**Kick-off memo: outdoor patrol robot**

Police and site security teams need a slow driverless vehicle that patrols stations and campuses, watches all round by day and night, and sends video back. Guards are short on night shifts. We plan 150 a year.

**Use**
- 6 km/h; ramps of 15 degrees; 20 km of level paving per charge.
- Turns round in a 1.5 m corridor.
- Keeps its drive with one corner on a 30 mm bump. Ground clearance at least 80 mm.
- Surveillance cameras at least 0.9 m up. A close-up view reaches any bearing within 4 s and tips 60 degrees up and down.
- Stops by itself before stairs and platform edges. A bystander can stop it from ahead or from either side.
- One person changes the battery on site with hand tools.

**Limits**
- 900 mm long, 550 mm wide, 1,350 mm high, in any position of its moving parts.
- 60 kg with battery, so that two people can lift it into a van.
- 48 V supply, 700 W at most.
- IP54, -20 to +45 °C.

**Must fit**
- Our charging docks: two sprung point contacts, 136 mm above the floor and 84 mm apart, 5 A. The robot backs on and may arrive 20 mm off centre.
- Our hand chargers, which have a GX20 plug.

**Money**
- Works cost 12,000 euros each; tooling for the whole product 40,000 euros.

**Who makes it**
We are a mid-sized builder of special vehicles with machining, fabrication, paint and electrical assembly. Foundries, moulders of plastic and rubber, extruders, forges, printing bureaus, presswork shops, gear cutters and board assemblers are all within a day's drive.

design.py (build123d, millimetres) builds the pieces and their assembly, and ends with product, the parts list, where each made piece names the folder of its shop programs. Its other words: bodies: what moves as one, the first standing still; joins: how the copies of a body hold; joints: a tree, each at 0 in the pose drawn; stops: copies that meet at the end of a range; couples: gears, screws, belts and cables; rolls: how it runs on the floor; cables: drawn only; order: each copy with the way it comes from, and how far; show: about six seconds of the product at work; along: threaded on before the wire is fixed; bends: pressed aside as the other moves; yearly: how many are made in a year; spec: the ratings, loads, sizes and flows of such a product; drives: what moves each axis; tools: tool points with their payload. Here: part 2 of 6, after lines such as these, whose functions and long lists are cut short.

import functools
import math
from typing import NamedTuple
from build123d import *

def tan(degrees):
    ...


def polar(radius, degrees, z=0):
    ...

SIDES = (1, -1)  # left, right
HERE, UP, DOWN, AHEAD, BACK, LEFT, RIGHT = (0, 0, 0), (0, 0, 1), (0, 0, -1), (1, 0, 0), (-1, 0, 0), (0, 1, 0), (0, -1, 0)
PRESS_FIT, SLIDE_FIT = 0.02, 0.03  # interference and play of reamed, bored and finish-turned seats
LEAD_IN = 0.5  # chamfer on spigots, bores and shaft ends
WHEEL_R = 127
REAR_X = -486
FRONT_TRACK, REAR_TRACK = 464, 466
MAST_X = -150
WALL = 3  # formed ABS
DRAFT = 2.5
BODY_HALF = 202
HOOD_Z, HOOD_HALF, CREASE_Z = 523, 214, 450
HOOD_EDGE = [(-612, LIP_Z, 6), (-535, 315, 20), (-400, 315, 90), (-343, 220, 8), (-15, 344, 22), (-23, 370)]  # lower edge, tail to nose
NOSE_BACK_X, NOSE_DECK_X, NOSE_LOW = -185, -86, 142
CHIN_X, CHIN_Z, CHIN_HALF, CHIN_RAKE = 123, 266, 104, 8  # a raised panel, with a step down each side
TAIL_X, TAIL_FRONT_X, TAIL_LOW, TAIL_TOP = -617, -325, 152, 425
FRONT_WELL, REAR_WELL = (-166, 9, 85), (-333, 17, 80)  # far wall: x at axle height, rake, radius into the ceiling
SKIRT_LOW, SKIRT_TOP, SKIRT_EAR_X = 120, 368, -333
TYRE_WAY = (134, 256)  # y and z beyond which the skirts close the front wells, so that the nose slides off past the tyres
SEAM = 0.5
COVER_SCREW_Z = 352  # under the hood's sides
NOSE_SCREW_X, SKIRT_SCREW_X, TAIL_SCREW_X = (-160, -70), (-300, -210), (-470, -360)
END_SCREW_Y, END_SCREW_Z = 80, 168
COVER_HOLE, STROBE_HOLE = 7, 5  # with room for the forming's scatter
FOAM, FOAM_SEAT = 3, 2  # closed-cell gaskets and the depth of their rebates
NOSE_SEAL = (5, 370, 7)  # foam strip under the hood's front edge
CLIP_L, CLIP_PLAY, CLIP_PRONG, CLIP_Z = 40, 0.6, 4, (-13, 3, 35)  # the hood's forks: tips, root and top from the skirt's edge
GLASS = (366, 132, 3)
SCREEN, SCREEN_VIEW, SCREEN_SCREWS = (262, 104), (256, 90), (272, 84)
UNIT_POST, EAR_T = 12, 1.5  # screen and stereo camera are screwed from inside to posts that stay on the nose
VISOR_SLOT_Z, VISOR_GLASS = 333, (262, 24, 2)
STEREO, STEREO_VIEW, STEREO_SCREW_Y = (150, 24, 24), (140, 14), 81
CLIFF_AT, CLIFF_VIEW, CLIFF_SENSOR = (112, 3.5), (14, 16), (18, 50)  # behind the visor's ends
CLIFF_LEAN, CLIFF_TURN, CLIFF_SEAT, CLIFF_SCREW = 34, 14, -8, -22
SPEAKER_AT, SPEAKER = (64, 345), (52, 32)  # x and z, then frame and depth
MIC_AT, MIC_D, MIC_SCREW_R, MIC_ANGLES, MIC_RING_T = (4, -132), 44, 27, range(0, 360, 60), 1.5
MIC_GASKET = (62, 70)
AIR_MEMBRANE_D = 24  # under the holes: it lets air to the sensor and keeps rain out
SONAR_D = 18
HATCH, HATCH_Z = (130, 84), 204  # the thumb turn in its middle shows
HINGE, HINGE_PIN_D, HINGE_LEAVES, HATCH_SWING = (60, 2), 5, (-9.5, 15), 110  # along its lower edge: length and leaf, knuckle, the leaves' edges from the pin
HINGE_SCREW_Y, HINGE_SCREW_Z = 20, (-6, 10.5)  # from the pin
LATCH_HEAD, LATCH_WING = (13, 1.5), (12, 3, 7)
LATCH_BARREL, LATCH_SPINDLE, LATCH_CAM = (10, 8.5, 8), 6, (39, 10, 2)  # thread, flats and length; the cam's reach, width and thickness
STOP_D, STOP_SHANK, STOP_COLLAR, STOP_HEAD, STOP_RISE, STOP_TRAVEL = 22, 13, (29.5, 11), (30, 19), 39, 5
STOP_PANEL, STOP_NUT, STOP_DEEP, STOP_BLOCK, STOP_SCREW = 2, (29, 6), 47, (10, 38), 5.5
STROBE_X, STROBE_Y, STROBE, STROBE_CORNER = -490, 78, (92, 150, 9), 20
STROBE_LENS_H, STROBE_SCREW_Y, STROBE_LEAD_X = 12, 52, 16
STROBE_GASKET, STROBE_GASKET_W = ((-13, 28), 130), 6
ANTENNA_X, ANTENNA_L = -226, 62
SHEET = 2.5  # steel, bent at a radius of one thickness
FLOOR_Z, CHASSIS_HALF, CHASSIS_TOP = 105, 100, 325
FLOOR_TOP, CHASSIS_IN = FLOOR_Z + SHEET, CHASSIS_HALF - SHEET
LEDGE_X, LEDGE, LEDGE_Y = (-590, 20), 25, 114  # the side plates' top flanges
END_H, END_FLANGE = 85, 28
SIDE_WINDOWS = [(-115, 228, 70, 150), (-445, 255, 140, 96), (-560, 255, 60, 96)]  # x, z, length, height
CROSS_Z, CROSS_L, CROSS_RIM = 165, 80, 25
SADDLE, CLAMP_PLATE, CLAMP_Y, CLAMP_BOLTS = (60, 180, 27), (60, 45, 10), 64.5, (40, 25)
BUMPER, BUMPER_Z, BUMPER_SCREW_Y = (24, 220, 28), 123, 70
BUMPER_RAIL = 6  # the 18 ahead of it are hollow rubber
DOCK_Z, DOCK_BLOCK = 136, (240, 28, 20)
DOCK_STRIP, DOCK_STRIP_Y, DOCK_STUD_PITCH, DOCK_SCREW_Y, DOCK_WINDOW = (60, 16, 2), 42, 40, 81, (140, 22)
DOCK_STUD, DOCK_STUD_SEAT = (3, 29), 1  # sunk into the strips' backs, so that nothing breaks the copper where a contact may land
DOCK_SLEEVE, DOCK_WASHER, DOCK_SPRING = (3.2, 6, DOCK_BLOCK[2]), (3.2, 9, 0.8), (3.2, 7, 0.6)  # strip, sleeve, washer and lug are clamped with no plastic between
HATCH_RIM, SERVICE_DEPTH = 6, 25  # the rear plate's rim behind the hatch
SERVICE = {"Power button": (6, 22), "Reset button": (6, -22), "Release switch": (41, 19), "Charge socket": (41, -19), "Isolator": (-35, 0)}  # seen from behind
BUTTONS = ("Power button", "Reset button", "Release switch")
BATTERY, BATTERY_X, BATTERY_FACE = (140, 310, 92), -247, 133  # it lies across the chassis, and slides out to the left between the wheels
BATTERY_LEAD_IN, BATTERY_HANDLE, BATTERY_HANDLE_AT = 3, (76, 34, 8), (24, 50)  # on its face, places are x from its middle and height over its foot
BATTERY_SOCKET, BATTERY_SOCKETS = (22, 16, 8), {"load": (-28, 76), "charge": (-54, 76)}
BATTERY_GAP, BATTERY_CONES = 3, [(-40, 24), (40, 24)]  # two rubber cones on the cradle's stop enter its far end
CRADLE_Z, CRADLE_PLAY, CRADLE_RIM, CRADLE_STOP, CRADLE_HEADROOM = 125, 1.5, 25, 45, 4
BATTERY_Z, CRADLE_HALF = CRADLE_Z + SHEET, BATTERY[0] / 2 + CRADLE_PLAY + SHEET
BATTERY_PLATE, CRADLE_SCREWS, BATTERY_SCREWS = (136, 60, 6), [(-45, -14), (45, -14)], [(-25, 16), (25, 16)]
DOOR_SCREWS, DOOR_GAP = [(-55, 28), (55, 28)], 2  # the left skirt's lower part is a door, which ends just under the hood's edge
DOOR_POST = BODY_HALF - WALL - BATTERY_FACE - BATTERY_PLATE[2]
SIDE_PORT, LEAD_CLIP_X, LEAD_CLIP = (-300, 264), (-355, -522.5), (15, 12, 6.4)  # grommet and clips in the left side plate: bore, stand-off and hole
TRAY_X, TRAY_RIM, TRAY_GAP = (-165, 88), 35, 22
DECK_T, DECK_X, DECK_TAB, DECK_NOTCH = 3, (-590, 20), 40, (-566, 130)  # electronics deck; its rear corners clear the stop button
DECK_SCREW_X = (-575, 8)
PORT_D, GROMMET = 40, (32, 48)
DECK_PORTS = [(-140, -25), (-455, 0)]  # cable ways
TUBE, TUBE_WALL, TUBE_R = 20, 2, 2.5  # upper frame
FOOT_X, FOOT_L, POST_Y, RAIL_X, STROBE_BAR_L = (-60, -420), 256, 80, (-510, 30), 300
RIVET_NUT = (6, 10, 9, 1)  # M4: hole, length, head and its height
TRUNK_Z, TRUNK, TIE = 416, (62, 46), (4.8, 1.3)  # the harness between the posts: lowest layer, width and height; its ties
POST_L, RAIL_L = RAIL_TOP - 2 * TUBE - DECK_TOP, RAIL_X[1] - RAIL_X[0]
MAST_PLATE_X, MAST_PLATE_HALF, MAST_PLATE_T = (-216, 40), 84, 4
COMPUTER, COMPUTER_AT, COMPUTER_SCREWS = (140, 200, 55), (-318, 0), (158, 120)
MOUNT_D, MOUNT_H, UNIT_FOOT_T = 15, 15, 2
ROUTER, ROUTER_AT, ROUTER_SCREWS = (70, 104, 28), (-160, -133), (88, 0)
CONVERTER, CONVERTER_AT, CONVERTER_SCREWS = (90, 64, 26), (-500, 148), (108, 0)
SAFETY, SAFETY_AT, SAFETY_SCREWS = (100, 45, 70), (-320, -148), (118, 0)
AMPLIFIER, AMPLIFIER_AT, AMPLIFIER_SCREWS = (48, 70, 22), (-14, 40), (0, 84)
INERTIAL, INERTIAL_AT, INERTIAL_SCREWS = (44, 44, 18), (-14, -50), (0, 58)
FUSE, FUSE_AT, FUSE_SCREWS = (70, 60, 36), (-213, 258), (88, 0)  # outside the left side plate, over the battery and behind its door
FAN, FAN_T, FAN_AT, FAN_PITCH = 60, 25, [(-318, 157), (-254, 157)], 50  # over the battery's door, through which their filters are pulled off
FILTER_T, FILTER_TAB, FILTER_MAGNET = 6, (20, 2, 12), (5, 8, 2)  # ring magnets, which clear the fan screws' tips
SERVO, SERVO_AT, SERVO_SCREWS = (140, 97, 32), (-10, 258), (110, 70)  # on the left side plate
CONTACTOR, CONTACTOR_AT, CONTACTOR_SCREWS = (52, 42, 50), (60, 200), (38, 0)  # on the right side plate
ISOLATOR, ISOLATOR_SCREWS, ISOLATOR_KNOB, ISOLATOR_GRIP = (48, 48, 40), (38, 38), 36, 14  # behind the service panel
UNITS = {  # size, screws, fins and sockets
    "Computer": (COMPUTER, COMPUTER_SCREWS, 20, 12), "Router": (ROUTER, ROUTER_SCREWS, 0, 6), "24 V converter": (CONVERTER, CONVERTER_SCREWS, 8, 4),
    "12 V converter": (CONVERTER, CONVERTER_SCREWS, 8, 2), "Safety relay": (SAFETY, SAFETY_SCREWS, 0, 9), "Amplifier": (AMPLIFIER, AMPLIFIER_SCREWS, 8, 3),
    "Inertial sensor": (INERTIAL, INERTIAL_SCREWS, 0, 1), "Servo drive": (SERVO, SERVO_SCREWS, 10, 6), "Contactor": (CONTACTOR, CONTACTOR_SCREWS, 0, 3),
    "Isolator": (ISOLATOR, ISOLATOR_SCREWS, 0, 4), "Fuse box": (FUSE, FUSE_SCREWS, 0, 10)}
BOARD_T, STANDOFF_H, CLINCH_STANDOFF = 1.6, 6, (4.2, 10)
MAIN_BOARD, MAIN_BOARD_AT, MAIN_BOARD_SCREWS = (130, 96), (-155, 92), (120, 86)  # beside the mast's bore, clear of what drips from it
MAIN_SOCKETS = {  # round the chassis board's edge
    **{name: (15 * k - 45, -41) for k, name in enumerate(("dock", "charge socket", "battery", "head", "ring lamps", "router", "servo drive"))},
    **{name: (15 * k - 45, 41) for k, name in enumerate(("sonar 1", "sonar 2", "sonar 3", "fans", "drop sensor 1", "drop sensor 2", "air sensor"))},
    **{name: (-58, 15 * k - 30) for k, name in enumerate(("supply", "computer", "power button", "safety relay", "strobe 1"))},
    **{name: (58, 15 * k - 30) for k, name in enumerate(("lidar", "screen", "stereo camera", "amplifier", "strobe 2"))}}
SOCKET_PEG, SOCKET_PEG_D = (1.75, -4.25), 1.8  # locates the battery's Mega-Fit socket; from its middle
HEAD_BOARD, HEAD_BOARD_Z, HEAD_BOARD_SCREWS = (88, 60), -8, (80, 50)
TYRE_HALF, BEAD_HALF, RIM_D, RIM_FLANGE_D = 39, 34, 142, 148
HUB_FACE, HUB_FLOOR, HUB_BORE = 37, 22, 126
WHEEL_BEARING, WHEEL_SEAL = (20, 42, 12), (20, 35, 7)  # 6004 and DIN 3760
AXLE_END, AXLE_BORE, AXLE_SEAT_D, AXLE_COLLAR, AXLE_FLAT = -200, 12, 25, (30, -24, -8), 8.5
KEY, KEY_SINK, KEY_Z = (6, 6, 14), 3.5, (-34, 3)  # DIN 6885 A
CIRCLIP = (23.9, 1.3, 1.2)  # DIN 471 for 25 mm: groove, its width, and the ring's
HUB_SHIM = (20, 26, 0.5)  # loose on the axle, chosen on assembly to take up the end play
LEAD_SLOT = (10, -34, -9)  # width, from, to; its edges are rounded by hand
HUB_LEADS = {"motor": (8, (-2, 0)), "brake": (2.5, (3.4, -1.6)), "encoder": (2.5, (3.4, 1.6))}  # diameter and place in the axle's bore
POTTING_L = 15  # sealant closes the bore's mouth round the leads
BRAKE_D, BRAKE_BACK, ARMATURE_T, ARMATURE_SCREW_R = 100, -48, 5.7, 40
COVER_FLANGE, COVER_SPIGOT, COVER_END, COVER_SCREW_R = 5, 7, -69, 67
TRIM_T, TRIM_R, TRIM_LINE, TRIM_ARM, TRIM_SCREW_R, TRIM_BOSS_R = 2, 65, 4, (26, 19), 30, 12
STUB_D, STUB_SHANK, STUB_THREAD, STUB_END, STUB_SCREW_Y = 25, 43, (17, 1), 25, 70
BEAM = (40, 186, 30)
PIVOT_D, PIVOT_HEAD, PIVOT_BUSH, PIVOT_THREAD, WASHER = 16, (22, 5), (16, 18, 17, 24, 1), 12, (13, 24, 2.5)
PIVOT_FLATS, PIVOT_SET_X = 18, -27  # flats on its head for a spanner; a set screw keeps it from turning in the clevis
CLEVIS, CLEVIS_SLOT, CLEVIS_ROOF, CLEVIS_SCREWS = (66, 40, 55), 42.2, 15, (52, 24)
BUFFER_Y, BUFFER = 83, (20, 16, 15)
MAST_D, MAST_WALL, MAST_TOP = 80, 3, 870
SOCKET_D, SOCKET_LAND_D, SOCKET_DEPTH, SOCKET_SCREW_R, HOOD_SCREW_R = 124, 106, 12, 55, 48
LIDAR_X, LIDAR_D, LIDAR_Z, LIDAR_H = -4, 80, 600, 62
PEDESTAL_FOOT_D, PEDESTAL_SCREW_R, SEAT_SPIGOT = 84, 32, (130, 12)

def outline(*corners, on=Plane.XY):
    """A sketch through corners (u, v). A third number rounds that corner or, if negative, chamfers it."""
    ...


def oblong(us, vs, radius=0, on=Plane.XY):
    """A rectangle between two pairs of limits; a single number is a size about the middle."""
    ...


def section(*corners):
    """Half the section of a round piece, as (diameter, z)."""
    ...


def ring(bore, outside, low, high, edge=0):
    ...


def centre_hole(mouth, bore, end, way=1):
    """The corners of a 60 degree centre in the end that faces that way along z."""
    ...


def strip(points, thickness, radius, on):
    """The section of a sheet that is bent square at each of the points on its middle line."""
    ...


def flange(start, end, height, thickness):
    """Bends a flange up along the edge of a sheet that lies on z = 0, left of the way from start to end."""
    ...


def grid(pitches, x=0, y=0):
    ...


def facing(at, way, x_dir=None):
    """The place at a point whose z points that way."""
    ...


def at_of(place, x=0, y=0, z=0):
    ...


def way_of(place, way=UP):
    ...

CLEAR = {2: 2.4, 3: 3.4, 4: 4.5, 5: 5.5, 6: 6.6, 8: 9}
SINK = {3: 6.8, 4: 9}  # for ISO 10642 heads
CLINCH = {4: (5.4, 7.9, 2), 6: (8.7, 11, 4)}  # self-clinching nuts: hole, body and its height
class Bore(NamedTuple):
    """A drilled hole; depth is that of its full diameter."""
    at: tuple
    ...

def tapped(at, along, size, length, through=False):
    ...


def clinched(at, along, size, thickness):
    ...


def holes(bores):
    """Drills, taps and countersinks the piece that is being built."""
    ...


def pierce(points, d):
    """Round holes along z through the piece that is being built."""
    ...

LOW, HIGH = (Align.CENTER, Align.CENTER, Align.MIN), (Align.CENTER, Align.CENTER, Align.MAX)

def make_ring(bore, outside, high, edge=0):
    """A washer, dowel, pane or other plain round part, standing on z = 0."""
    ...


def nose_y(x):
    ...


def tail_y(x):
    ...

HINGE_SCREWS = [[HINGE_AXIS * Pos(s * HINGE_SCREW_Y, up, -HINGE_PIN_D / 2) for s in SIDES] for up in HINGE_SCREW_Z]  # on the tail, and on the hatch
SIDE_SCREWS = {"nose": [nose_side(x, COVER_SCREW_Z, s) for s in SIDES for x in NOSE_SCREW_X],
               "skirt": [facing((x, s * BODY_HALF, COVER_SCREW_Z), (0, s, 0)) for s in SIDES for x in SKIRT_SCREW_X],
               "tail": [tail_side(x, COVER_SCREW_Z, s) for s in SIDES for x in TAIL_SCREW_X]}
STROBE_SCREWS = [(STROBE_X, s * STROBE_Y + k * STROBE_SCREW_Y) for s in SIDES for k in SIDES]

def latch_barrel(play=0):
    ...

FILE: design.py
def make_hinge_leaf(k):
    """A leaf of the hatch's hinge about its pin, which lies along x. The tail's (0) has the pin and the outer knuckles, the hatch's (1) the middle one."""
    (length, thick), r, middle = HINGE, HINGE_PIN_D / 2, HINGE[0] / 2
    with BuildPart() as leaf:
        extrude(oblong(length, tuple(sorted((0, HINGE_LEAVES[k]))), on=Plane.XY.offset(-r)), thick)
        with Locations(facing(HERE, AHEAD)):
            Cylinder(r, length)
        gaps = [(-middle / 2 - 0.1, middle / 2 + 0.1)] if k == 0 else [(-length, -middle / 2), (middle / 2, length)]
        extrude([oblong(gap, 2 * r + 0.6) for gap in gaps], 2 * r, both=True, mode=Mode.SUBTRACT)
        with Locations(facing(HERE, AHEAD)):
            Cylinder(1 + 0.03 * k, length, mode=Mode.SUBTRACT if k else Mode.ADD)
        holes([Bore((s * HINGE_SCREW_Y, HINGE_SCREW_Z[k], thick - r), DOWN, CLEAR[3], thick + 1, sink=SINK[3]) for s in SIDES])
    return leaf.part


def make_latch_body():
    """Its head lies on the hatch's outer face, on z = 0."""
    with BuildPart() as body:
        revolve(section((0, 0), (LATCH_HEAD[0], 0), (*LATCH_HEAD, -0.6), (0, LATCH_HEAD[1])), Axis.Z)
        extrude(latch_barrel(), -LATCH_BARREL[2])
        Hole(LATCH_SPINDLE / 2 + 0.03)
    return body.part


CAM_HUB = -LATCH_BARREL[2] - 0.1
CAM_SQUARE = 4


def make_latch_turn():
    long, thick, high = LATCH_WING
    foot = LATCH_HEAD[1] + 0.05
    with BuildPart() as turn:
        revolve(section((0, CAM_HUB), (LATCH_SPINDLE, CAM_HUB), (LATCH_SPINDLE, foot), (long - 2, foot), (long - 2, foot + 1), (0, foot + 1)), Axis.Z)
        extrude(outline((-long / 2, foot), (long / 2, foot), (long / 2, foot + high, 3), (-long / 2, foot + high, 3), on=Plane.YZ), thick / 2, both=True)
        extrude(oblong(CAM_SQUARE, CAM_SQUARE, on=Plane.XY.offset(CAM_HUB)), 0.1 - LATCH_CAM[2])
        sockets([HERE], 3, -6, CAM_HUB - LATCH_CAM[2] + 0.1)
    return turn.part


def make_latch_cam():
    """Cranked, so that its tip lies behind the rear plate's rim."""
    (reach, wide, thick), tip = LATCH_CAM, -WALL - SHEET - 0.05
    face = [(-wide / 2, CAM_HUB), (12, CAM_HUB), (18, tip), (reach, tip)]
    with BuildPart() as cam:
        extrude(outline(*face, *[(y, z - thick) for y, z in face[::-1]], on=Plane.YZ), wide / 2, both=True)
        extrude(oblong(wide, (-wide / 2, reach), wide / 2), CAM_HUB - thick, mode=Mode.INTERSECT)
        extrude(oblong(CAM_SQUARE + 0.05, CAM_SQUARE + 0.05), CAM_HUB - thick, mode=Mode.SUBTRACT)
    return cam.part


SKIRT_X, SKIRT_HALF = (TAIL_FRONT_X + NOSE_BACK_X) / 2, (NOSE_BACK_X - TAIL_FRONT_X) / 2 - SEAM
SKIRT_HEAD = [(s * SKIRT_HALF, SKIRT_TOP - SKIRT_LOW, 4) for s in SIDES]
SKIRT_HOLES = [(x - SKIRT_X, COVER_SCREW_Z - SKIRT_LOW) for x in SKIRT_SCREW_X]


def door_head(gap=0):
    """The front and rear ends of the door's upper edge, which follows the hood's."""
    (x0, z0, _), (x1, z1, _) = HOOD_EDGE[3:5]
    return [(s * SKIRT_HALF, z0 + (SKIRT_X + s * SKIRT_HALF - x0) * (z1 - z0) / (x1 - x0) - DOOR_GAP - SKIRT_LOW + gap, 1) for s in SIDES]


def skirt(head, inner_y):
    """Lies outer face down, y up the body's side to the corners of its head; its foot turns in as far as inner_y, and its front edge to the nose, behind the tyre."""
    ear, (far_x, rake, _) = SKIRT_EAR_X - SKIRT_X, FRONT_WELL
    bend, step, arch = 2 * WALL, NOSE_LOW - 1 - SKIRT_LOW, TYRE_WAY[1] - SEAM - SKIRT_LOW
    front = lambda y: (far_x - SKIRT_X + (SKIRT_LOW + y - WHEEL_R) * tan(rake) - bend / math.cos(math.radians(rake)), y)
    extrude(outline((ear, bend), front(bend), front(arch), (SKIRT_HALF, arch, 1), *head, (-SKIRT_HALF, step, 1), (ear, step, 2)), WALL)
    flange((ear, bend), (front(bend)[0] - WALL, bend), BODY_HALF - inner_y - SEAM, WALL)
    flange(front(bend + WALL), front(arch - 1.5), BODY_HALF - TYRE_WAY[0] - SEAM, WALL)


def make_right_skirt():
    with BuildPart() as panel:
        skirt(SKIRT_HEAD, CHASSIS_HALF)
        pierce(SKIRT_HOLES, COVER_HOLE)
        mirror(about=Plane.YZ, mode=Mode.REPLACE)
    return panel.part


def make_left_skirt():
    with BuildPart() as panel:
        extrude(outline(*SKIRT_HEAD, *door_head(SEAM)[::-1]), WALL)
        pierce(SKIRT_HOLES, COVER_HOLE)
    return panel.part


def make_battery_door():
    with BuildPart() as door:
        skirt(door_head(), BODY_HALF - WALL - DOOR_POST)
        pierce([(BATTERY_X + x - SKIRT_X, BATTERY_Z + z - SKIRT_LOW) for x, z in DOOR_SCREWS], COVER_HOLE)
    return door.part


@functools.cache
def make_hood_clip():
    """A fork inside the hood's side, which drops over the skirt and the deck's tab; x runs outward from the skirt's face, and y up from its edge."""
    tip, root, top = CLIP_Z
    hood = lambda y: HOOD_HALF - BODY_HALF + (CREASE_Z - SKIRT_TOP - y) * tan(DRAFT) - WALL / math.cos(math.radians(DRAFT))
    inner = -WALL - DECK_T - CLIP_PLAY
    with BuildPart() as fork:
        extrude(outline((hood(tip), tip), (hood(top), top), (hood(top) - 3, top), (inner - CLIP_PRONG, root + 8, 3), (inner - CLIP_PRONG, tip), (inner, tip, -2.5),
                        (inner, root, 1), (CLIP_PLAY, root, 1), (CLIP_PLAY, tip, -6)), CLIP_L / 2, both=True)
    return fork.part


CLIFF_AXIS = Rot(CLIFF_LEAN, 0, 0)
CLIFF_INSERT = CLIFF_AXIS * facing((0, -CLIFF_SENSOR[0] / 2 - 6, CLIFF_SCREW), RIGHT)


@functools.cache
def make_cliff_holder():
    """A slanted socket, bonded on z = 0 to the inside of the visor or of a rear arch; a set screw holds the sensor against its shoulder."""
    d = CLIFF_SENSOR[0]
    with BuildPart() as holder:
        with Locations(CLIFF_AXIS):
            Cylinder(d / 2 + 3, 2 * (8 - CLIFF_SCREW))
        with Locations(CLIFF_INSERT):
            Cylinder(4.5, 6, align=HIGH)
            Cylinder(2, 8, align=HIGH, mode=Mode.SUBTRACT)
        with Locations(CLIFF_AXIS):
            add(Solid.revolve(section((0, 20), (d - 5, 20), (d - 5, CLIFF_SEAT), (d + 0.3, CLIFF_SEAT), (d + 0.3, CLIFF_SCREW - 7), (d + 2.3, CLIFF_SCREW - 8),
                                      (0, CLIFF_SCREW - 8)), 360, Axis.Z), mode=Mode.SUBTRACT)
        split(bisect_by=Plane.XY, keep=Keep.BOTTOM)
    return holder.part


def make_nose_seal():
    with BuildPart() as seal:
        extrude(oblong(*NOSE_SEAL[:2]), NOSE_SEAL[2])
    return seal.part


def strobe_gasket(room=0):
    """The band round a lamp's screws and lead."""
    (back, front), wide = STROBE_GASKET
    edge = lambda less: oblong((back + less, front - less), wide - 2 * less, 10 - less)
    return edge(-room) - edge(STROBE_GASKET_W + room)


@functools.cache
def make_strobe_gasket():
    with BuildPart() as gasket:
        extrude(strobe_gasket(), FOAM)
    return gasket.part


def make_microphone_gasket():
    return make_ring(*MIC_GASKET, FOAM)


def make_display_glass():
    with BuildPart() as glass:
        extrude(oblong(*GLASS[:2], 5), GLASS[2])
    return glass.part


def make_visor_glass():
    with BuildPart() as glass:
        extrude(oblong(*VISOR_GLASS[:2], 9), VISOR_GLASS[2])
    return glass.part


def make_microphone_ring():
    with BuildPart() as bezel:
        with BuildSketch():
            Circle(MIC_SCREW_R - 0.5)
            with PolarLocations(MIC_SCREW_R, 6):
                Circle(4)
            Circle(MIC_D / 2 + 0.3, mode=Mode.SUBTRACT)
        extrude(amount=MIC_RING_T)
        pierce([polar(MIC_SCREW_R, a) for a in MIC_ANGLES], CLEAR[3])
    return bezel.part


# ---- Bought fittings on the covers

def sockets(points, size, depth, top=0):
    """The tapped holes of a bought unit, down from its face at top, or up into it if depth is negative."""
    for point in points:
        with Locations((*point[:2], top - depth / 2)):
            Cylinder(size / 2, abs(depth), mode=Mode.SUBTRACT)


def make_screen():
    with BuildPart() as screen:
        extrude(oblong(*SCREEN, 3), -UNIT_POST)
        extrude(oblong(SCREEN_SCREWS[0] + 10, SCREEN_SCREWS[1] + 10, 3, on=Plane.XY.offset(-UNIT_POST)), -EAR_T)
        pierce(grid(SCREEN_SCREWS), CLEAR[3])
    return screen.part


def make_stereo_camera():
    """Two lenses and two LED headlamps in one bar."""
    with BuildPart() as camera:
        extrude(oblong(*STEREO[:2], 5), -STEREO[2])
        extrude(oblong(2 * STEREO_SCREW_Y + 10, 12, 3, on=Plane.XY.offset(-UNIT_POST)), -EAR_T)
        with Locations(*[(y, 0) for y in (-60, -25, 25, 60)]):
            Cylinder(6, 2, align=LOW)
        pierce([(s * STEREO_SCREW_Y, 0) for s in SIDES], CLEAR[3])
    return camera.part


def make_microphone():
    with BuildPart() as microphone:
        revolve(section((0, -9), (MIC_GASKET[1], -9, 1), (MIC_GASKET[1], -FOAM_SEAT), (MIC_GASKET[0] - 0.5, -FOAM_SEAT), (MIC_GASKET[0] - 0.5, 0), (MIC_D, 0),
                        (MIC_D, WALL + 3, 1.5), (0, WALL + 3)), Axis.Z)
        sockets([polar(MIC_SCREW_R, a) for a in MIC_ANGLES], 3, 7)
    return microphone.part


def make_air_sensor():
    with BuildPart() as sensor:
        extrude(oblong(32, 32, 4), -14)
        Cylinder(AIR_MEMBRANE_D / 2 + 0.5, 3, align=HIGH, mode=Mode.SUBTRACT)
    return sensor.part


def make_speaker():
    with BuildPart() as speaker:
        extrude(oblong(SPEAKER[0], SPEAKER[0], 8), -2)
        revolve(section((0, -SPEAKER[1]), (40, -SPEAKER[1], 1), (40, -17), (30, -17), (48, -2), (0, -2)), Axis.Z)
        revolve(section((0, -8), (14, -10), (46, 0), (0, 0)), Axis.Z, mode=Mode.SUBTRACT)
    return speaker.part


@functools.cache
def make_sonar():
    """Ultrasonic sensor in its rubber sleeve; the lip rests on z = 0, and a bead snaps behind the panel."""
    with BuildPart() as sonar:
        revolve(section((0, -20), (SONAR_D, -20, -1), (SONAR_D, -WALL - 3), (SONAR_D + 1.4, -WALL), (SONAR_D, -WALL),
                        (SONAR_D, 0), (SONAR_D + 3, 0), (SONAR_D + 3, 1.2, -0.6), (0, 1.2)), Axis.Z)
    return sonar.part


@functools.cache
def make_strobe_base():
    with BuildPart() as base:
        extrude(oblong(*STROBE[:2], -STROBE_CORNER), STROBE[2])
        fillet(base.edges().filter_by(Axis.Z), 10)
        chamfer(base.edges().group_by(Axis.Z)[-1], 2)
        extrude(strobe_gasket(0.5), FOAM_SEAT, mode=Mode.SUBTRACT)
        pierce([(0, s * STROBE_SCREW_Y) for s in SIDES], CLEAR[4])
    return base.part


@functools.cache
def make_strobe_lens():
    with BuildPart() as lens:
        extrude(oblong(STROBE[0] - 6, STROBE[1] - 6, -STROBE_CORNER + 2, on=Plane.XY.offset(STROBE[2])), STROBE_LENS_H, taper=18)
        fillet(lens.edges().group_by(Axis.Z)[-1], 5)
        pierce([(0, s * STROBE_SCREW_Y) for s in SIDES], 7.5)
    return lens.part


def make_antenna():
    """Hinged stub antenna on an SMA socket, folded back along the deck."""
    with BuildPart() as antenna:
        revolve(section((0, -11), (6.35, -11), (6.35, 0), (11, 0), (11, 13, 3), (0, 13)), Axis.Z)
        with Locations(facing((0, 0, 6), BACK)):
            Cone(4.5, 3.8, ANTENNA_L, align=LOW)
    return antenna.part


def make_stop_body():
    with BuildPart() as body:
        Cylinder(STOP_COLLAR[0] / 2, STOP_COLLAR[1], align=LOW)
        fillet(body.edges().group_by(Axis.Z)[-1], 1.2)
        Cylinder(STOP_D / 2, STOP_SHANK, align=HIGH)
        with Locations((0, 0, STOP_COLLAR[1])):
            Cylinder(0.41 * STOP_D + 0.15, 2 * STOP_TRAVEL + 2, mode=Mode.SUBTRACT)
    return body.part


def make_stop_head():
    d, high = STOP_HEAD
    with BuildPart() as head:
        with Locations((0, 0, STOP_RISE)):
            Cylinder(d / 2, high, align=HIGH)
        fillet(head.edges().group_by(Axis.Z)[-1], 0.5 * high)
        fillet(head.edges().group_by(Axis.Z)[0], 1.5)
        with Locations((0, 0, STOP_COLLAR[1] - 0.8)):
            Cylinder(0.41 * STOP_D, STOP_RISE - STOP_COLLAR[1] - 2, align=LOW)
        with BuildSketch(Plane.XY.offset(STOP_RISE)):  # arrows that show the way to turn
            for a in (0, 120, 240):
                SlotArc(CenterArc((0, 0), 0.19 * d, a, 60), 0.035 * d)
                with Locations(Location(polar(0.19 * d, a), (0, 0, a + 30))):
                    RegularPolygon(0.07 * d, 3)
        extrude(amount=-0.7, mode=Mode.SUBTRACT)
    return head.part


def make_stop_nut():
    d, high = STOP_NUT
    with BuildPart() as nut:
        with Locations((0, 0, -STOP_PANEL - high / 2)):
            Cylinder(d / 2, high)
            with PolarLocations(d / 2, 12):
                Cylinder(0.05 * d, high, mode=Mode.SUBTRACT)
            Cylinder(STOP_D / 2, high, mode=Mode.SUBTRACT)
    return nut.part


def make_stop_contacts():
    wide, long = STOP_BLOCK
    with BuildPart() as contacts:
        with Locations((0, 0, -STOP_SHANK)):
            Box(STOP_COLLAR[0], STOP_COLLAR[0], 6, align=HIGH)
        fillet(contacts.edges().filter_by(Axis.Z), 2)
        with Locations((0, 0, -STOP_DEEP)):
            with GridLocations(wide, 0, 2, 1):
                Box(wide - 0.3, long, STOP_DEEP - STOP_SHANK - 6, align=LOW)
            with GridLocations(wide, long, 2, 2), Locations((0, 0, 8)):
                Box(4.5, 12, 4.5, mode=Mode.SUBTRACT)
            with GridLocations(wide, long - 10, 2, 2):
                Cylinder(STOP_SCREW / 2 + 0.5, 6, mode=Mode.SUBTRACT)
                with Locations((0, 0, 2.2)):
                    Cylinder(STOP_SCREW / 2, 2.4)
                with Locations((0, 0, 1)):
                    Box(STOP_SCREW, 1, 1.6, mode=Mode.SUBTRACT)
    return contacts.part


@functools.cache
def make_push_button():
    with BuildPart() as button:
        revolve(section((0, -30), (19, -30, -1), (19, 0), (22, 0), (22, 2, -1), (15.5, 2), (15.5, 1), (14.5, 1), (14.5, 2.3), (0, 2.3)), Axis.Z)
    return button.part


def make_charge_socket():
    """GX20 panel socket with its contacts sunk in the insulator: the flange lies behind the panel, on z = 0."""
    with BuildPart() as socket:
        revolve(section((0, -8.5), (20, -8.5), (20, -2.5), (24, -2.5), (24, 0), (20, 0), (20, 13), (17.5, 13), (17.5, 2), (15, 2), (15, 12), (0, 12)), Axis.Z)
        with Locations((0, 0, 4)), PolarLocations(4.5, 4):
            Cylinder(1.1, 8, align=LOW, mode=Mode.SUBTRACT)
    return socket.part


# ---- Chassis: a weldment of laser-cut and bent steel

BEND = 2 * SHEET  # from a flange's outer face to where its bend starts
SADDLE_BOLTS = [p for s in SIDES for p in grid(CLAMP_BOLTS, 0, s * CLAMP_Y)]


def make_tray():
    half = CHASSIS_IN - BEND
    with BuildPart() as tray:
        extrude(oblong(TRAY_X, 2 * half), SHEET)
        for a, b in ((TRAY_X[0], -TRAY_GAP), (TRAY_GAP, TRAY_X[1])):
            flange((a, -half), (b, -half), TRAY_RIM, SHEET)
            flange((b, half), (a, half), TRAY_RIM, SHEET)
        pierce(SADDLE_BOLTS, CLEAR[8])
    return tray.part


SIDE_UNITS = {1: [(SERVO_AT, SERVO_SCREWS)], -1: [(CONTACTOR_AT, CONTACTOR_SCREWS[::-1])]}


FUSE_FIXINGS = grid(FUSE_SCREWS, *FUSE_AT)
BAY_TOP = BATTERY_Z + BATTERY[2] + CRADLE_HEADROOM


def side_holes(side):
    ledge = [clinched((-side * x, CHASSIS_TOP, LEDGE_Y - CHASSIS_IN), RIGHT, 6, SHEET) for x in FOOT_X + DECK_SCREW_X]
    return ledge + [clinched((-x, z, 0), UP, 4, SHEET) for x, z in FUSE_FIXINGS if side > 0]


def clip_holes(side):
    return [(-side * x, SIDE_PORT[1]) for x in LEAD_CLIP_X]  # in the right plate they are tooling holes


def side_unit_holes(side):
    return [(-side * x, z) for at, pitches in SIDE_UNITS[side] for x, z in grid(pitches, *at)]


def make_side_plate(side):
    """Lies inner face down; y is the height above the floor, and the ledge for the deck turns outward."""
    back, front, top, slot = TAIL_X + 11, CHIN_X - 11, CHASSIS_TOP - BEND, STUB_D / 2 + 4
    edge = [(back, FLOOR_Z, 3), (REAR_X - slot, FLOOR_Z, 3), (REAR_X - slot, CROSS_Z - 8, 10), (REAR_X + slot, CROSS_Z - 8, 10), (REAR_X + slot, FLOOR_Z, 3),
            (front, FLOOR_Z, 3), (front, CHIN_Z - 20, 10), (LEDGE_X[1] + 52, top, 10), (back, top, 3)]
    ends = sorted((-side * x for x in LEDGE_X), reverse=True)
    with BuildPart() as plate:
        extrude(outline(*[(-side * c[0], *c[1:]) for c in edge]), SHEET)
        flange((ends[0], top), (ends[1], top), LEDGE + SHEET, SHEET)
        for x, z, length, height in SIDE_WINDOWS:
            extrude(Pos(-side * x, z) * oblong(length, height, 15), SHEET, mode=Mode.SUBTRACT)
        bay = oblong(2 * CRADLE_HALF + 0.4, (CRADLE_Z, BAY_TOP), BEND)
        extrude(Pos(-side * BATTERY_X, 0) * bay, SHEET, mode=Mode.SUBTRACT)
        if side > 0:
            pierce([(-SIDE_PORT[0], SIDE_PORT[1])], PORT_D)
        else:
            extrude(Pos(BATTERY_X, FUSE_AT[1] + 15) * oblong(BATTERY[0], 50, 15), SHEET, mode=Mode.SUBTRACT)
        pierce([(0, WHEEL_R)], WHEEL_BEARING[0] + 5)
        pierce(clip_holes(side), LEAD_CLIP[2])
        pierce(side_unit_holes(side), CLEAR[4])
        holes(side_holes(side))
    return plate.part


END_PLATE_HOLES = [clinched((s * END_SCREW_Y, END_SCREW_Z - FLOOR_Z, 0), UP, 4, SHEET) for s in SIDES]
DOCK_STUDS = [(s * DOCK_STRIP_Y + k * DOCK_STUD_PITCH / 2, 0) for s in SIDES for k in (-s, s)]
REAR_PLATE_HOLES = END_PLATE_HOLES + [clinched((s * DOCK_SCREW_Y, DOCK_Z - FLOOR_Z, 0), UP, 4, SHEET) for s in SIDES] + [
    tapped((p.position.Y, p.position.Z - FLOOR_Z, 0), UP, 3, SHEET, True) for p in HINGE_SCREWS[0]]


def end_plate():
    """The web and two flanges of the plate that closes an end of the chassis; it lies outer face down."""
    half = CHASSIS_IN - BEND
    extrude(oblong(2 * half, (0, END_H)), SHEET)
    flange((half, 0), (half, END_H), END_FLANGE, SHEET)
    flange((-half, END_H), (-half, 0), END_FLANGE, SHEET)


def make_front_plate():
    with BuildPart() as plate:
        end_plate()
        pierce([(s * BUMPER_SCREW_Y, BUMPER_Z - FLOOR_Z) for s in SIDES], CLEAR[5])
        pierce([(0, BUMPER_Z - FLOOR_Z)], 10)  # the contact edge's lead
        holes(END_PLATE_HOLES)
    return plate.part


def make_rear_plate():
    """It rises behind the hatch, whose cam catches the rim of its window."""
    middle, window = HATCH_Z - FLOOR_Z, [size - 2 * HATCH_RIM for size in HATCH]
    wide, top = HATCH[0] / 2 + HATCH_RIM - 1, middle + HATCH[1] / 2 + HATCH_RIM
    with BuildPart() as plate:
        end_plate()
        extrude(outline((wide + 4, END_H - 4), (wide + 4, END_H), (wide, END_H, 4), (wide, top, 6), (-wide, top, 6), (-wide, END_H, 4), (-wide - 4, END_H),
                        (-wide - 4, END_H - 4)), SHEET)
        extrude([Pos(0, middle) * oblong(*window, 5), Pos(0, DOCK_Z - FLOOR_Z) * oblong(*DOCK_WINDOW, 5)], SHEET, mode=Mode.SUBTRACT)
        holes(REAR_PLATE_HOLES)
    return plate.part


ISOLATOR_FIXINGS = grid(ISOLATOR_SCREWS, *SERVICE["Isolator"])


def make_service_panel():
    """A channel welded behind the rear plate's window; it lies back down."""
    half, edge = HATCH[0] / 2 + HATCH_RIM - 2, HATCH[1] / 2 - BEND
    with BuildPart() as panel:
        extrude(oblong(2 * half, 2 * edge), SHEET)
        for s in SIDES:
            flange((-s * half, -s * edge), (s * half, -s * edge), SERVICE_DEPTH, SHEET)
        pierce([SERVICE[name] for name in BUTTONS], 19.2)  # 19 mm push buttons
        pierce([SERVICE["Charge socket"]], 20.2)  # GX20 socket
        pierce([SERVICE["Isolator"]], ISOLATOR_KNOB + 1)
        pierce(ISOLATOR_FIXINGS, CLEAR[4])
    return panel.part


def make_cross_member():
    x, y = CROSS_L / 2 - BEND, CHASSIS_IN - BEND
    with BuildPart() as member:
        extrude(oblong(2 * x, 2 * y), SHEET)
        for s in SIDES:
            flange((-s * (x - 1), -s * y), (s * (x - 1), -s * y), CROSS_RIM, SHEET)
            flange((s * x, -s * (y - 1)), (s * x, s * (y - 1)), CROSS_RIM, SHEET)
        pierce(grid(CLEVIS_SCREWS) + [(0, s * BUFFER_Y) for s in SIDES], CLEAR[6])
    return member.part


SADDLE_HOLES = [Bore((*p, SADDLE[2]), DOWN, CLEAR[8], SADDLE[2] + 1) for p in SADDLE_BOLTS]


def make_axle_saddle():
    with BuildPart() as saddle:
        Box(*SADDLE, align=LOW)
        extrude(oblong(WHEEL_BEARING[0], (WHEEL_R - FLOOR_TOP - WHEEL_BEARING[0] / 2, 60), WHEEL_BEARING[0] / 2, on=Plane.XZ), SADDLE[1], both=True, mode=Mode.SUBTRACT)
        holes(SADDLE_HOLES)
    return saddle.part


CLAMP_HOLES = [tapped((*p, CLAMP_PLATE[2]), DOWN, 8, CLAMP_PLATE[2], True) for p in grid(CLAMP_BOLTS)]


@functools.cache
def make_clamp_plate():
    with BuildPart() as plate:
        extrude(oblong(*CLAMP_PLATE[:2], 4), CLAMP_PLATE[2])
        holes(CLAMP_HOLES)
    return plate.part


# ---- Battery: a drawer in a channel that is welded through both side plates

CRADLE_END = BATTERY_FACE - BATTERY[1] - BATTERY_GAP
CRADLE_HOLES = [*[clinched((x, BATTERY_FACE, SHEET + z), RIGHT, 6, SHEET) for x, z in CRADLE_SCREWS],
                *[Bore((x, CRADLE_END - SHEET, SHEET + z), LEFT, CLEAR[6], SHEET + 1) for x, z in BATTERY_CONES]]


def make_battery_cradle():
    """Its rims guide the battery; its far end turns up as the stop, and its near end down, for the screws."""
    half, near, far, low = CRADLE_HALF - BEND, BATTERY_FACE - SHEET / 2, CRADLE_END - SHEET / 2, SHEET / 2
    with BuildPart() as cradle:
        extrude(strip([(far, CRADLE_STOP), (far, low), (near, low), (near, FLOOR_Z - CRADLE_Z)], SHEET, SHEET, Plane.YZ), half, both=True)
        flange((half, far + 3 * BEND), (half, near - 3 * BEND), CRADLE_RIM, SHEET)
        flange((-half, near - 3 * BEND), (-half, far + 3 * BEND), CRADLE_RIM, SHEET)
        holes(CRADLE_HOLES)
    return cradle.part


BATTERY_PLATE_HOLES = [tapped((-x, z, BATTERY_PLATE[2]), DOWN, 4, BATTERY_PLATE[2], True) for x, z in DOOR_SCREWS]


def make_battery_plate():
    """Screwed to the battery's face and to the cradle's lip; it carries the posts of the door. y is the height over the battery's foot."""
    wide, high, thick = BATTERY_PLATE
    with BuildPart() as plate:
        extrude(oblong(wide, (FLOOR_Z - BATTERY_Z, FLOOR_Z - BATTERY_Z + high), 5), thick)
        pierce(CRADLE_SCREWS + BATTERY_SCREWS, CLEAR[6])
        holes(BATTERY_PLATE_HOLES)
    return plate.part


def make_battery():
    """Its face is on y = 0, with a handle and keyed sockets for load, and for charge and the power button."""
    (wide, long, high), (span, reach, bar), (grip_x, grip_z) = BATTERY, BATTERY_HANDLE, BATTERY_HANDLE_AT
    with BuildPart() as battery:
        extrude(oblong(wide, (0, high), 4, on=Plane.XZ), long)
        chamfer(battery.edges().group_by(Axis.Y)[0], BATTERY_LEAD_IN)
        bow = lambda less: outline((less - span / 2, 0), (span / 2 - less, 0), (span / 2 - less, reach - less, 12 - less), (less - span / 2, reach - less, 12 - less))
        extrude(Pos(grip_x, 0, grip_z) * (bow(0) - bow(bar)), bar / 2, both=True)
        with Locations(*[facing((x, 0, z), LEFT, AHEAD) for x, z in BATTERY_SOCKETS.values()]):
            Box(*BATTERY_SOCKET, align=LOW)
        with Locations(*[facing((x, 0, z), RIGHT) for x, z in BATTERY_SCREWS]):
            Cylinder(3, 12, align=LOW, mode=Mode.SUBTRACT)
        with Locations(*[facing((x, -long - BATTERY_GAP - 0.5, z), LEFT) for x, z in BATTERY_CONES]):  # each cone is squeezed 0.5
            Cone(BUFFER[0] / 2, BUFFER[1] / 2, BUFFER[2], align=LOW, mode=Mode.SUBTRACT)
    return battery.part

# ---- Bumper and dock

def make_bumper():
    """Rubber contact edge on its aluminium rail; z points ahead."""
    deep, wide, high = BUMPER
    with BuildPart() as bumper:
        extrude(outline((-high / 2, 0), (high / 2, 0), (high / 2, deep, 8), (-high / 2, deep, 8), on=Plane.YZ), wide / 2, both=True)
        sockets([(s * BUMPER_SCREW_Y, 0) for s in SIDES], 5, -BUMPER_RAIL)
    return bumper.part


DOCK_HOLES = [Bore((s * DOCK_SCREW_Y, 0, DOCK_BLOCK[2]), DOWN, CLEAR[4], DOCK_BLOCK[2] + 1, sink=SINK[4]) for s in SIDES] + [
    Bore((*p, DOCK_BLOCK[2]), DOWN, DOCK_SLEEVE[1] + 0.2, DOCK_BLOCK[2] + 1) for p in DOCK_STUDS]
STRIP_STUDS = [(s * DOCK_STUD_PITCH / 2, 0) for s in SIDES]


def make_dock_block():
    with BuildPart() as block:
        Box(*DOCK_BLOCK, align=LOW)
        holes(DOCK_HOLES)
    return block.part


@functools.cache
def make_dock_strip():
    with BuildPart() as contact:
        extrude(oblong(*DOCK_STRIP[:2], 3), DOCK_STRIP[2])
        sockets(STRIP_STUDS, DOCK_STUD[0] - PRESS_FIT, -DOCK_STUD_SEAT)
    return contact.part


# ---- Rear beam

CLEVIS_LOW = CROSS_Z - WHEEL_R - CLEVIS[2]
CLEVIS_HOLES = [Bore((CLEVIS[0] / 2, 0, 0), BACK, PIVOT_D, CLEVIS[0] + 2, sink=PIVOT_D + 2 * LEAD_IN, reamed=True),
                *[tapped((*p, CROSS_Z - WHEEL_R), DOWN, 6, 15) for p in grid(CLEVIS_SCREWS)],
                tapped((PIVOT_SET_X, 0, CLEVIS_LOW), UP, 5, -CLEVIS_LOW - PIVOT_D / 2, True)]
BEAM_HOLES = [Bore((BEAM[0] / 2, 0, 0), BACK, PIVOT_BUSH[1], BEAM[0] + 2, sink=PIVOT_BUSH[1] + 2 * LEAD_IN, reamed=True),
              *[Bore((0, s * STUB_SCREW_Y, -BEAM[2] / 2), UP, CLEAR[6], BEAM[2] / 2) for s in SIDES],
              *[Bore((0, s * BEAM[1] / 2, 0), (0, -s, 0), WHEEL_BEARING[0], STUB_SHANK + 4, sink=WHEEL_BEARING[0] + 2 * LEAD_IN, reamed=True) for s in SIDES]]


def make_clevis():
    with BuildPart() as clevis:
        extrude(oblong(*CLEVIS[:2], on=Plane.XY.offset(CLEVIS_LOW)), CLEVIS[2])
        extrude(oblong(CLEVIS_SLOT, (CLEVIS_LOW - 1, CROSS_Z - WHEEL_R - CLEVIS_ROOF), on=Plane.XZ), CLEVIS[1], both=True, mode=Mode.SUBTRACT)
        holes(CLEVIS_HOLES)
    return clevis.part


def make_beam():
    with BuildPart() as beam:
        Box(*BEAM)
        holes(BEAM_HOLES)
    return beam.part


PIVOT_L, PIVOT_SHANK, PIVOT_TIP, PIVOT_CENTRE = CLEVIS[0] + 0.2, PIVOT_D - 0.04, 20, 3.5  # the nut seats on the pin's shoulder and leaves the fork open


def make_pivot_pin():
    (head, under), shank = PIVOT_HEAD, PIVOT_SHANK
    shoulder = under + PIVOT_L
    with BuildPart() as pin:
        revolve(section((0, 0), (head, 0, -LEAD_IN), (head, under), (shank, under), (shank, shoulder, -LEAD_IN), (9.4, shoulder), (9.4, shoulder + 3.15),
                        (PIVOT_THREAD, shoulder + 3.15), (PIVOT_THREAD, shoulder + PIVOT_TIP, -1.2), *centre_hole(PIVOT_CENTRE, 0, shoulder + PIVOT_TIP)), Axis.Z)
        with Locations(*[(0, s * (PIVOT_FLATS / 2 + 2), 0) for s in SIDES]):
            Box(head, 4, under, align=LOW, mode=Mode.SUBTRACT)
    return pin.part


@functools.cache
def make_pivot_bush():
    bore, outside, length, rim, rim_t = PIVOT_BUSH
    with BuildPart() as bush:
        revolve(section((bore + 0.03, rim_t - length), (outside, rim_t - length, -0.3), (outside, 0), (rim, 0), (rim, rim_t), (bore + 0.03, rim_t)), Axis.Z)
    return bush.part


@functools.cache
def make_buffer():
    with BuildPart() as buffer:
        revolve(section((0, -BUFFER[2]), (BUFFER[1], -BUFFER[2]), (BUFFER[0], 0), (6, 0), (6, 14, -0.6), (0, 14)), Axis.Z)
    return buffer.part


# ---- Electronics deck and upper frame

DECK_UNITS = {"Router": ROUTER_AT, "24 V converter": CONVERTER_AT, "12 V converter": (CONVERTER_AT[0], -CONVERTER_AT[1]), "Safety relay": SAFETY_AT,
              "Amplifier": AMPLIFIER_AT, "Inertial sensor": INERTIAL_AT}
UNIT_SCREWS = [p for name, at in DECK_UNITS.items() for p in grid(UNITS[name][1], *at)]
FAN_SCREWS = [p for at in FAN_AT for p in grid((FAN_PITCH, FAN_PITCH), *at)]
MOUNTS = grid(COMPUTER_SCREWS, *COMPUTER_AT)
FOOT_BOLTS = [(x, s * LEDGE_Y) for x in FOOT_X for s in SIDES]
DECK_SCREWS = [(x, s * LEDGE_Y) for x in DECK_SCREW_X for s in SIDES]
DECK_HOLES = [*[Bore((*p, DECK_T), DOWN, CLINCH_STANDOFF[0], DECK_T + 1) for p in grid(MAIN_BOARD_SCREWS, *MAIN_BOARD_AT)],
              *[clinched((*p, DECK_T), DOWN, 4, DECK_T) for p in UNIT_SCREWS + FAN_SCREWS + MOUNTS],
              *[clinched(at_of(Pos(0, 0, -CHASSIS_TOP) * p, z=-WALL), way_of(p, DOWN), 4, DECK_T) for group in SIDE_SCREWS.values() for p in group]]


def make_deck():
    """Carries the electronics, all screwed from above; the covers are screwed to its six tabs."""
    inset = WALL + 2 * DECK_T
    lean = inset / math.cos(math.radians(DRAFT))
    edge = [(DECK_X[1], nose_y(DECK_X[1]) - lean), (NOSE_BACK_X, BODY_HALF - lean), (NOSE_BACK_X - 2, BODY_HALF - inset),
            (TAIL_FRONT_X + 2, BODY_HALF - inset), (TAIL_FRONT_X, BODY_HALF - lean), (DECK_NOTCH[0], tail_y(DECK_NOTCH[0]) - lean)]
    tabs = [[(x, y(x) - back) for x in (xs[1] + 12, xs[0] - 12)] for xs, y, back in
            ((NOSE_SCREW_X, nose_y, lean), (SKIRT_SCREW_X, lambda x: BODY_HALF, inset), (TAIL_SCREW_X, tail_y, lean))]
    corners = [(*edge[0], 8), edge[1], edge[4], (*edge[5], 8), (*DECK_NOTCH, 4), (DECK_X[0], DECK_NOTCH[1], 8)]
    with BuildPart() as deck:
        extrude(outline(*corners, *[(c[0], -c[1], *c[2:]) for c in corners[::-1]]), DECK_T)
        for a, b in tabs:
            flange(a, b, DECK_TAB, DECK_T)
            flange((b[0], -b[1]), (a[0], -a[1]), DECK_TAB, DECK_T)
        pierce(FOOT_BOLTS + DECK_SCREWS, 7.5)
        pierce(FAN_AT, FAN - 3)
        pierce(DECK_PORTS, PORT_D)
        holes(DECK_HOLES)
    return deck.part


FOOT_HOLES = [Bore((s * LEDGE_Y, 0, TUBE / 2), DOWN, d, depth) for d, depth in ((7, TUBE + 1), (12, TUBE_WALL + 1)) for s in SIDES]  # the head passes the top wall
STROBE_BAR_HOLES = [Bore((y, 0, TUBE / 2), DOWN, RIVET_NUT[0], TUBE_WALL + 1) for _, y in STROBE_SCREWS]


def make_tube(length, bores=()):
    """Square tube along x."""
    with BuildPart() as tube:
        with BuildSketch(Plane.YZ):
            RectangleRounded(TUBE, TUBE, TUBE_R)
            RectangleRounded(TUBE - 2 * TUBE_WALL, TUBE - 2 * TUBE_WALL, TUBE_R - TUBE_WALL, mode=Mode.SUBTRACT)
        extrude(amount=length / 2, both=True)
        holes(bores)
    return tube.part


def make_frame_foot():
    return make_tube(FOOT_L, FOOT_HOLES)


def make_frame_post():
    return make_tube(POST_L)


def make_frame_rail():
    return make_tube(RAIL_L)


def make_strobe_bar():
    return make_tube(STROBE_BAR_L, STROBE_BAR_HOLES)


BRIDGE_Z = TRUNK_Z - 2 - SHEET


@functools.cache
def make_cable_bridge():
    with BuildPart() as bridge:
        extrude(oblong(TUBE - 2 * TUBE_R, 2 * POST_Y - TUBE), SHEET)
        extrude([Pos(0, s * (TRUNK[0] + 3) / 2) * oblong(TIE[0] + 2.2, 3, 0.5) for s in SIDES], SHEET, mode=Mode.SUBTRACT)
    return bridge.part


@functools.cache
def make_cable_tie():
    """Drawn round the harness and the middle of a bridge, whose underside is on z = 0."""
    (wide, high), (band, thick) = TRUNK, TIE
    loop = lambda out: outline((-wide / 2 - out, -out), (wide / 2 + out, -out), (wide / 2 + out, SHEET + high + out, 4 + out),
                               (-wide / 2 - out, SHEET + high + out, 4 + out), on=Plane.YZ)
    with BuildPart() as tie:
        extrude(loop(thick) - loop(0), band / 2, both=True)
        Box(7.9, 8, 5.6, align=HIGH)
    return tie.part


SOCKET_SCREWS = [polar(SOCKET_SCREW_R, a) for a in range(0, 360, 60)]
PEDESTAL_SCREWS = [polar(PEDESTAL_SCREW_R, a) for a in range(45, 360, 90)]
MAST_PLATE_HOLES = [tapped((LIDAR_X + p[0], p[1], MAST_PLATE_T), DOWN, 4, MAST_PLATE_T, True) for p in PEDESTAL_SCREWS]


def make_mast_plate():
    with BuildPart() as plate:
        extrude(oblong(MAST_PLATE_X, 2 * MAST_PLATE_HALF, 6), MAST_PLATE_T)
        pierce([(MAST_X, 0)], MAST_D - 2)  # wider than the socket's rounded bore, which guards the mast's leads
        pierce([(MAST_X + p[0], p[1]) for p in SOCKET_SCREWS], CLEAR[6])
        pierce([(LIDAR_X, 0)], 44)  # wider than the pedestal's bore, which guards the lidar's leads
        holes(MAST_PLATE_HOLES)
    return plate.part


def unit_sockets(name):
    """The middles of a unit's sockets, in rows of as many as fit, and their width."""
    (_, width, height), _, _, plugs = UNITS[name]
    columns = min(plugs, (width - 8) // 10)
    pitch, rows = (width - 8) / columns, math.ceil(plugs / columns)
    return [((k % columns - (columns - 1) / 2) * pitch, 0.45 * height + 18 * (k // columns - (rows - 1) / 2)) for k in range(plugs)], min(16, pitch - 3)


@functools.cache
def make_unit(name):
    """A bought case on a mounting flange, or tapped from behind, with cooling fins on top and keyed sockets along its +x side."""
    (length, width, height), pitches, fins, _ = UNITS[name]
    places, wide = unit_sockets(name)
    with BuildPart() as unit:
        extrude(oblong(length, width, 3), height)
        if fins:
            with Locations((0, 0, height)), GridLocations(0, (width - 8) / fins, 1, fins):
                Box(length, (width - 8) / fins - 2.5, 0.2 * height, align=HIGH, mode=Mode.SUBTRACT)
        with Locations(*[(length / 2, *at) for at in places]):
            Box(8, wide, 9)
        if pitches[0] > length or pitches[1] > width:
            extrude(oblong(max(length, pitches[0] + 10), max(width, pitches[1] + 10), 3), UNIT_FOOT_T)
            pierce(grid(pitches), CLEAR[4])
        else:
            sockets(grid(pitches), 4, -8)
    return unit.part


def make_isolator():
    with BuildPart() as isolator:
        add(make_unit("Isolator"))
        Cylinder(ISOLATOR_KNOB / 2, 4, align=HIGH)
        Box(ISOLATOR_KNOB - 2, 9, ISOLATOR_GRIP, align=HIGH)
    return isolator.part


@functools.cache
def make_mount():
    with BuildPart() as mount:
        revolve(section((0, -6), (4, -6, -0.5), (4, 0), (MOUNT_D, 0), (MOUNT_D, MOUNT_H), (0, MOUNT_H)), Axis.Z)
        sockets([(0, 0)], 4, 6, MOUNT_H)
    return mount.part


@functools.cache
def make_fan():
    with BuildPart() as fan:
        extrude(oblong(FAN, FAN, 4), FAN_T)
        revolve(ring(30, FAN - 3, 0, FAN_T), Axis.Z, mode=Mode.SUBTRACT)
        with PolarLocations(21.5, 7), Locations(Location((0, 0, FAN_T / 2), (50, 0, 0))):
            Box(15, 16, 1.2)
        pierce(grid((FAN_PITCH, FAN_PITCH)), 4.3)
    return fan.part


@functools.cache
def make_fan_filter():
    """A mat in a frame, which lies under the deck on z = 0; the magnets in its corners hold it on the fan's steel nuts."""
    with BuildPart() as frame:
        extrude(oblong(FAN, FAN, 4), -FILTER_T)
        sockets([HERE], FAN - 3, 1.5)
        sockets([HERE], FAN - 7, -1.5, -FILTER_T)
        sockets(grid((FAN_PITCH, FAN_PITCH)), FILTER_MAGNET[1] + 0.2, CLINCH[4][2] + FILTER_MAGNET[2])
        extrude(oblong(FILTER_TAB[0], (FAN / 2 - FILTER_TAB[1], FAN / 2), on=Plane.XY.offset(-FILTER_T)), -FILTER_TAB[2])
    return frame.part


def make_board(size, pitches):
    with BuildPart() as board:
        extrude(oblong(*size, 2), BOARD_T)
        pierce(grid(pitches), 3.2)
    return board.part


def make_chassis_board():
    with BuildPart() as board:
        add(make_board(MAIN_BOARD, MAIN_BOARD_SCREWS))
        pierce([Vector(MAIN_SOCKETS["battery"]) + Vector(SOCKET_PEG)], SOCKET_PEG_D)
    return board.part


def make_head_board():
    return make_board(HEAD_BOARD, HEAD_BOARD_SCREWS)


# ---- Hub drive: an outer-rotor servo motor on a fixed hollow axle

BEARING_Z = (BRAKE_BACK - WHEEL_BEARING[2], HUB_FLOOR)
WHEEL_SEAT, RELIEF_D, COVER_BOSS_D = WHEEL_BEARING[1] - PRESS_FIT, 32, 52
TRIM_SCREWS = [polar(TRIM_SCREW_R, a) for a in (0, 120, 240)]
COVER_SCREWS = [polar(COVER_SCREW_R, a) for a in range(30, 360, 60)]
ARMATURE_SCREWS = [polar(ARMATURE_SCREW_R, a) for a in (0, 120, 240)]
COVER_DISH = BRAKE_BACK - COVER_FLANGE
BRAKE_FACE, STATOR_WEB = BRAKE_BACK + ARMATURE_T + 0.3, (2, 12)
AXLE_FLAT_END = CLAMP_Y + (CLAMP_PLATE[1] - FRONT_TRACK) / 2
SEAT_FLOOR, AXLE_SHOULDER = HUB_FLOOR + WHEEL_BEARING[2], HUB_FLOOR - HUB_SHIM[2]
HUB_SHELL_HOLES = [*[tapped((*p[:2], HUB_FACE), DOWN, 3, 7) for p in TRIM_SCREWS], *[tapped((*p[:2], -BEAD_HALF), UP, 4, 11) for p in COVER_SCREWS]]
HUB_COVER_HOLES = [*[Bore((*p[:2], -BEAD_HALF - COVER_FLANGE), UP, CLEAR[4], COVER_FLANGE + 0.5) for p in COVER_SCREWS],
                   *[Bore((*p[:2], COVER_DISH), UP, CLEAR[4], COVER_FLANGE + 0.5) for p in ARMATURE_SCREWS]]


def axle_keyway(z):
    return oblong(KEY[0], (z - KEY[2] / 2, z + KEY[2] / 2), KEY[0] / 2, on=Plane.YZ.offset(AXLE_SEAT_D / 2 - KEY_SINK))


def axle_slot():
    return oblong(LEAD_SLOT[0], LEAD_SLOT[1:], LEAD_SLOT[0] / 2, on=Plane.YZ)


@functools.cache
def make_front_axle():
    d, (collar, collar_low, collar_high), end = WHEEL_BEARING[0], AXLE_COLLAR, HUB_FLOOR + WHEEL_BEARING[2]
    brake, stator = AXLE_SEAT_D - SLIDE_FIT, AXLE_SEAT_D + PRESS_FIT
    with BuildPart() as axle:
        revolve(section(*centre_hole(AXLE_BORE + 2 * LEAD_IN, AXLE_BORE, AXLE_END, -1)[::-1], (d, AXLE_END, -1.2), (d, BRAKE_BACK),
                        (brake, BRAKE_BACK, -LEAD_IN), (brake, collar_low), (collar, collar_low),
                        (collar, collar_high), (stator, collar_high), (stator, AXLE_SHOULDER, -LEAD_IN), (d, AXLE_SHOULDER), (d, end, -LEAD_IN), (AXLE_BORE, end)), Axis.Z)
        for low in (BRAKE_FACE - CIRCLIP[1], STATOR_WEB[1]):
            revolve(ring(CIRCLIP[0], collar, low, low + CIRCLIP[1]), Axis.Z, mode=Mode.SUBTRACT)
        extrude(oblong((AXLE_FLAT, d), d, on=Plane.XY.offset(AXLE_END)), AXLE_FLAT_END - AXLE_END, mode=Mode.SUBTRACT)
        extrude([axle_keyway(z) for z in KEY_Z], 10, mode=Mode.SUBTRACT)
        extrude(axle_slot(), -collar, mode=Mode.SUBTRACT)
    return axle.part


@functools.cache
def make_axle_potting():
    with BuildPart() as potting:
        Cylinder((AXLE_BORE - SLIDE_FIT) / 2, POTTING_L, align=LOW)
        for d, at in HUB_LEADS.values():
            pierce([at], d)
    return potting.part
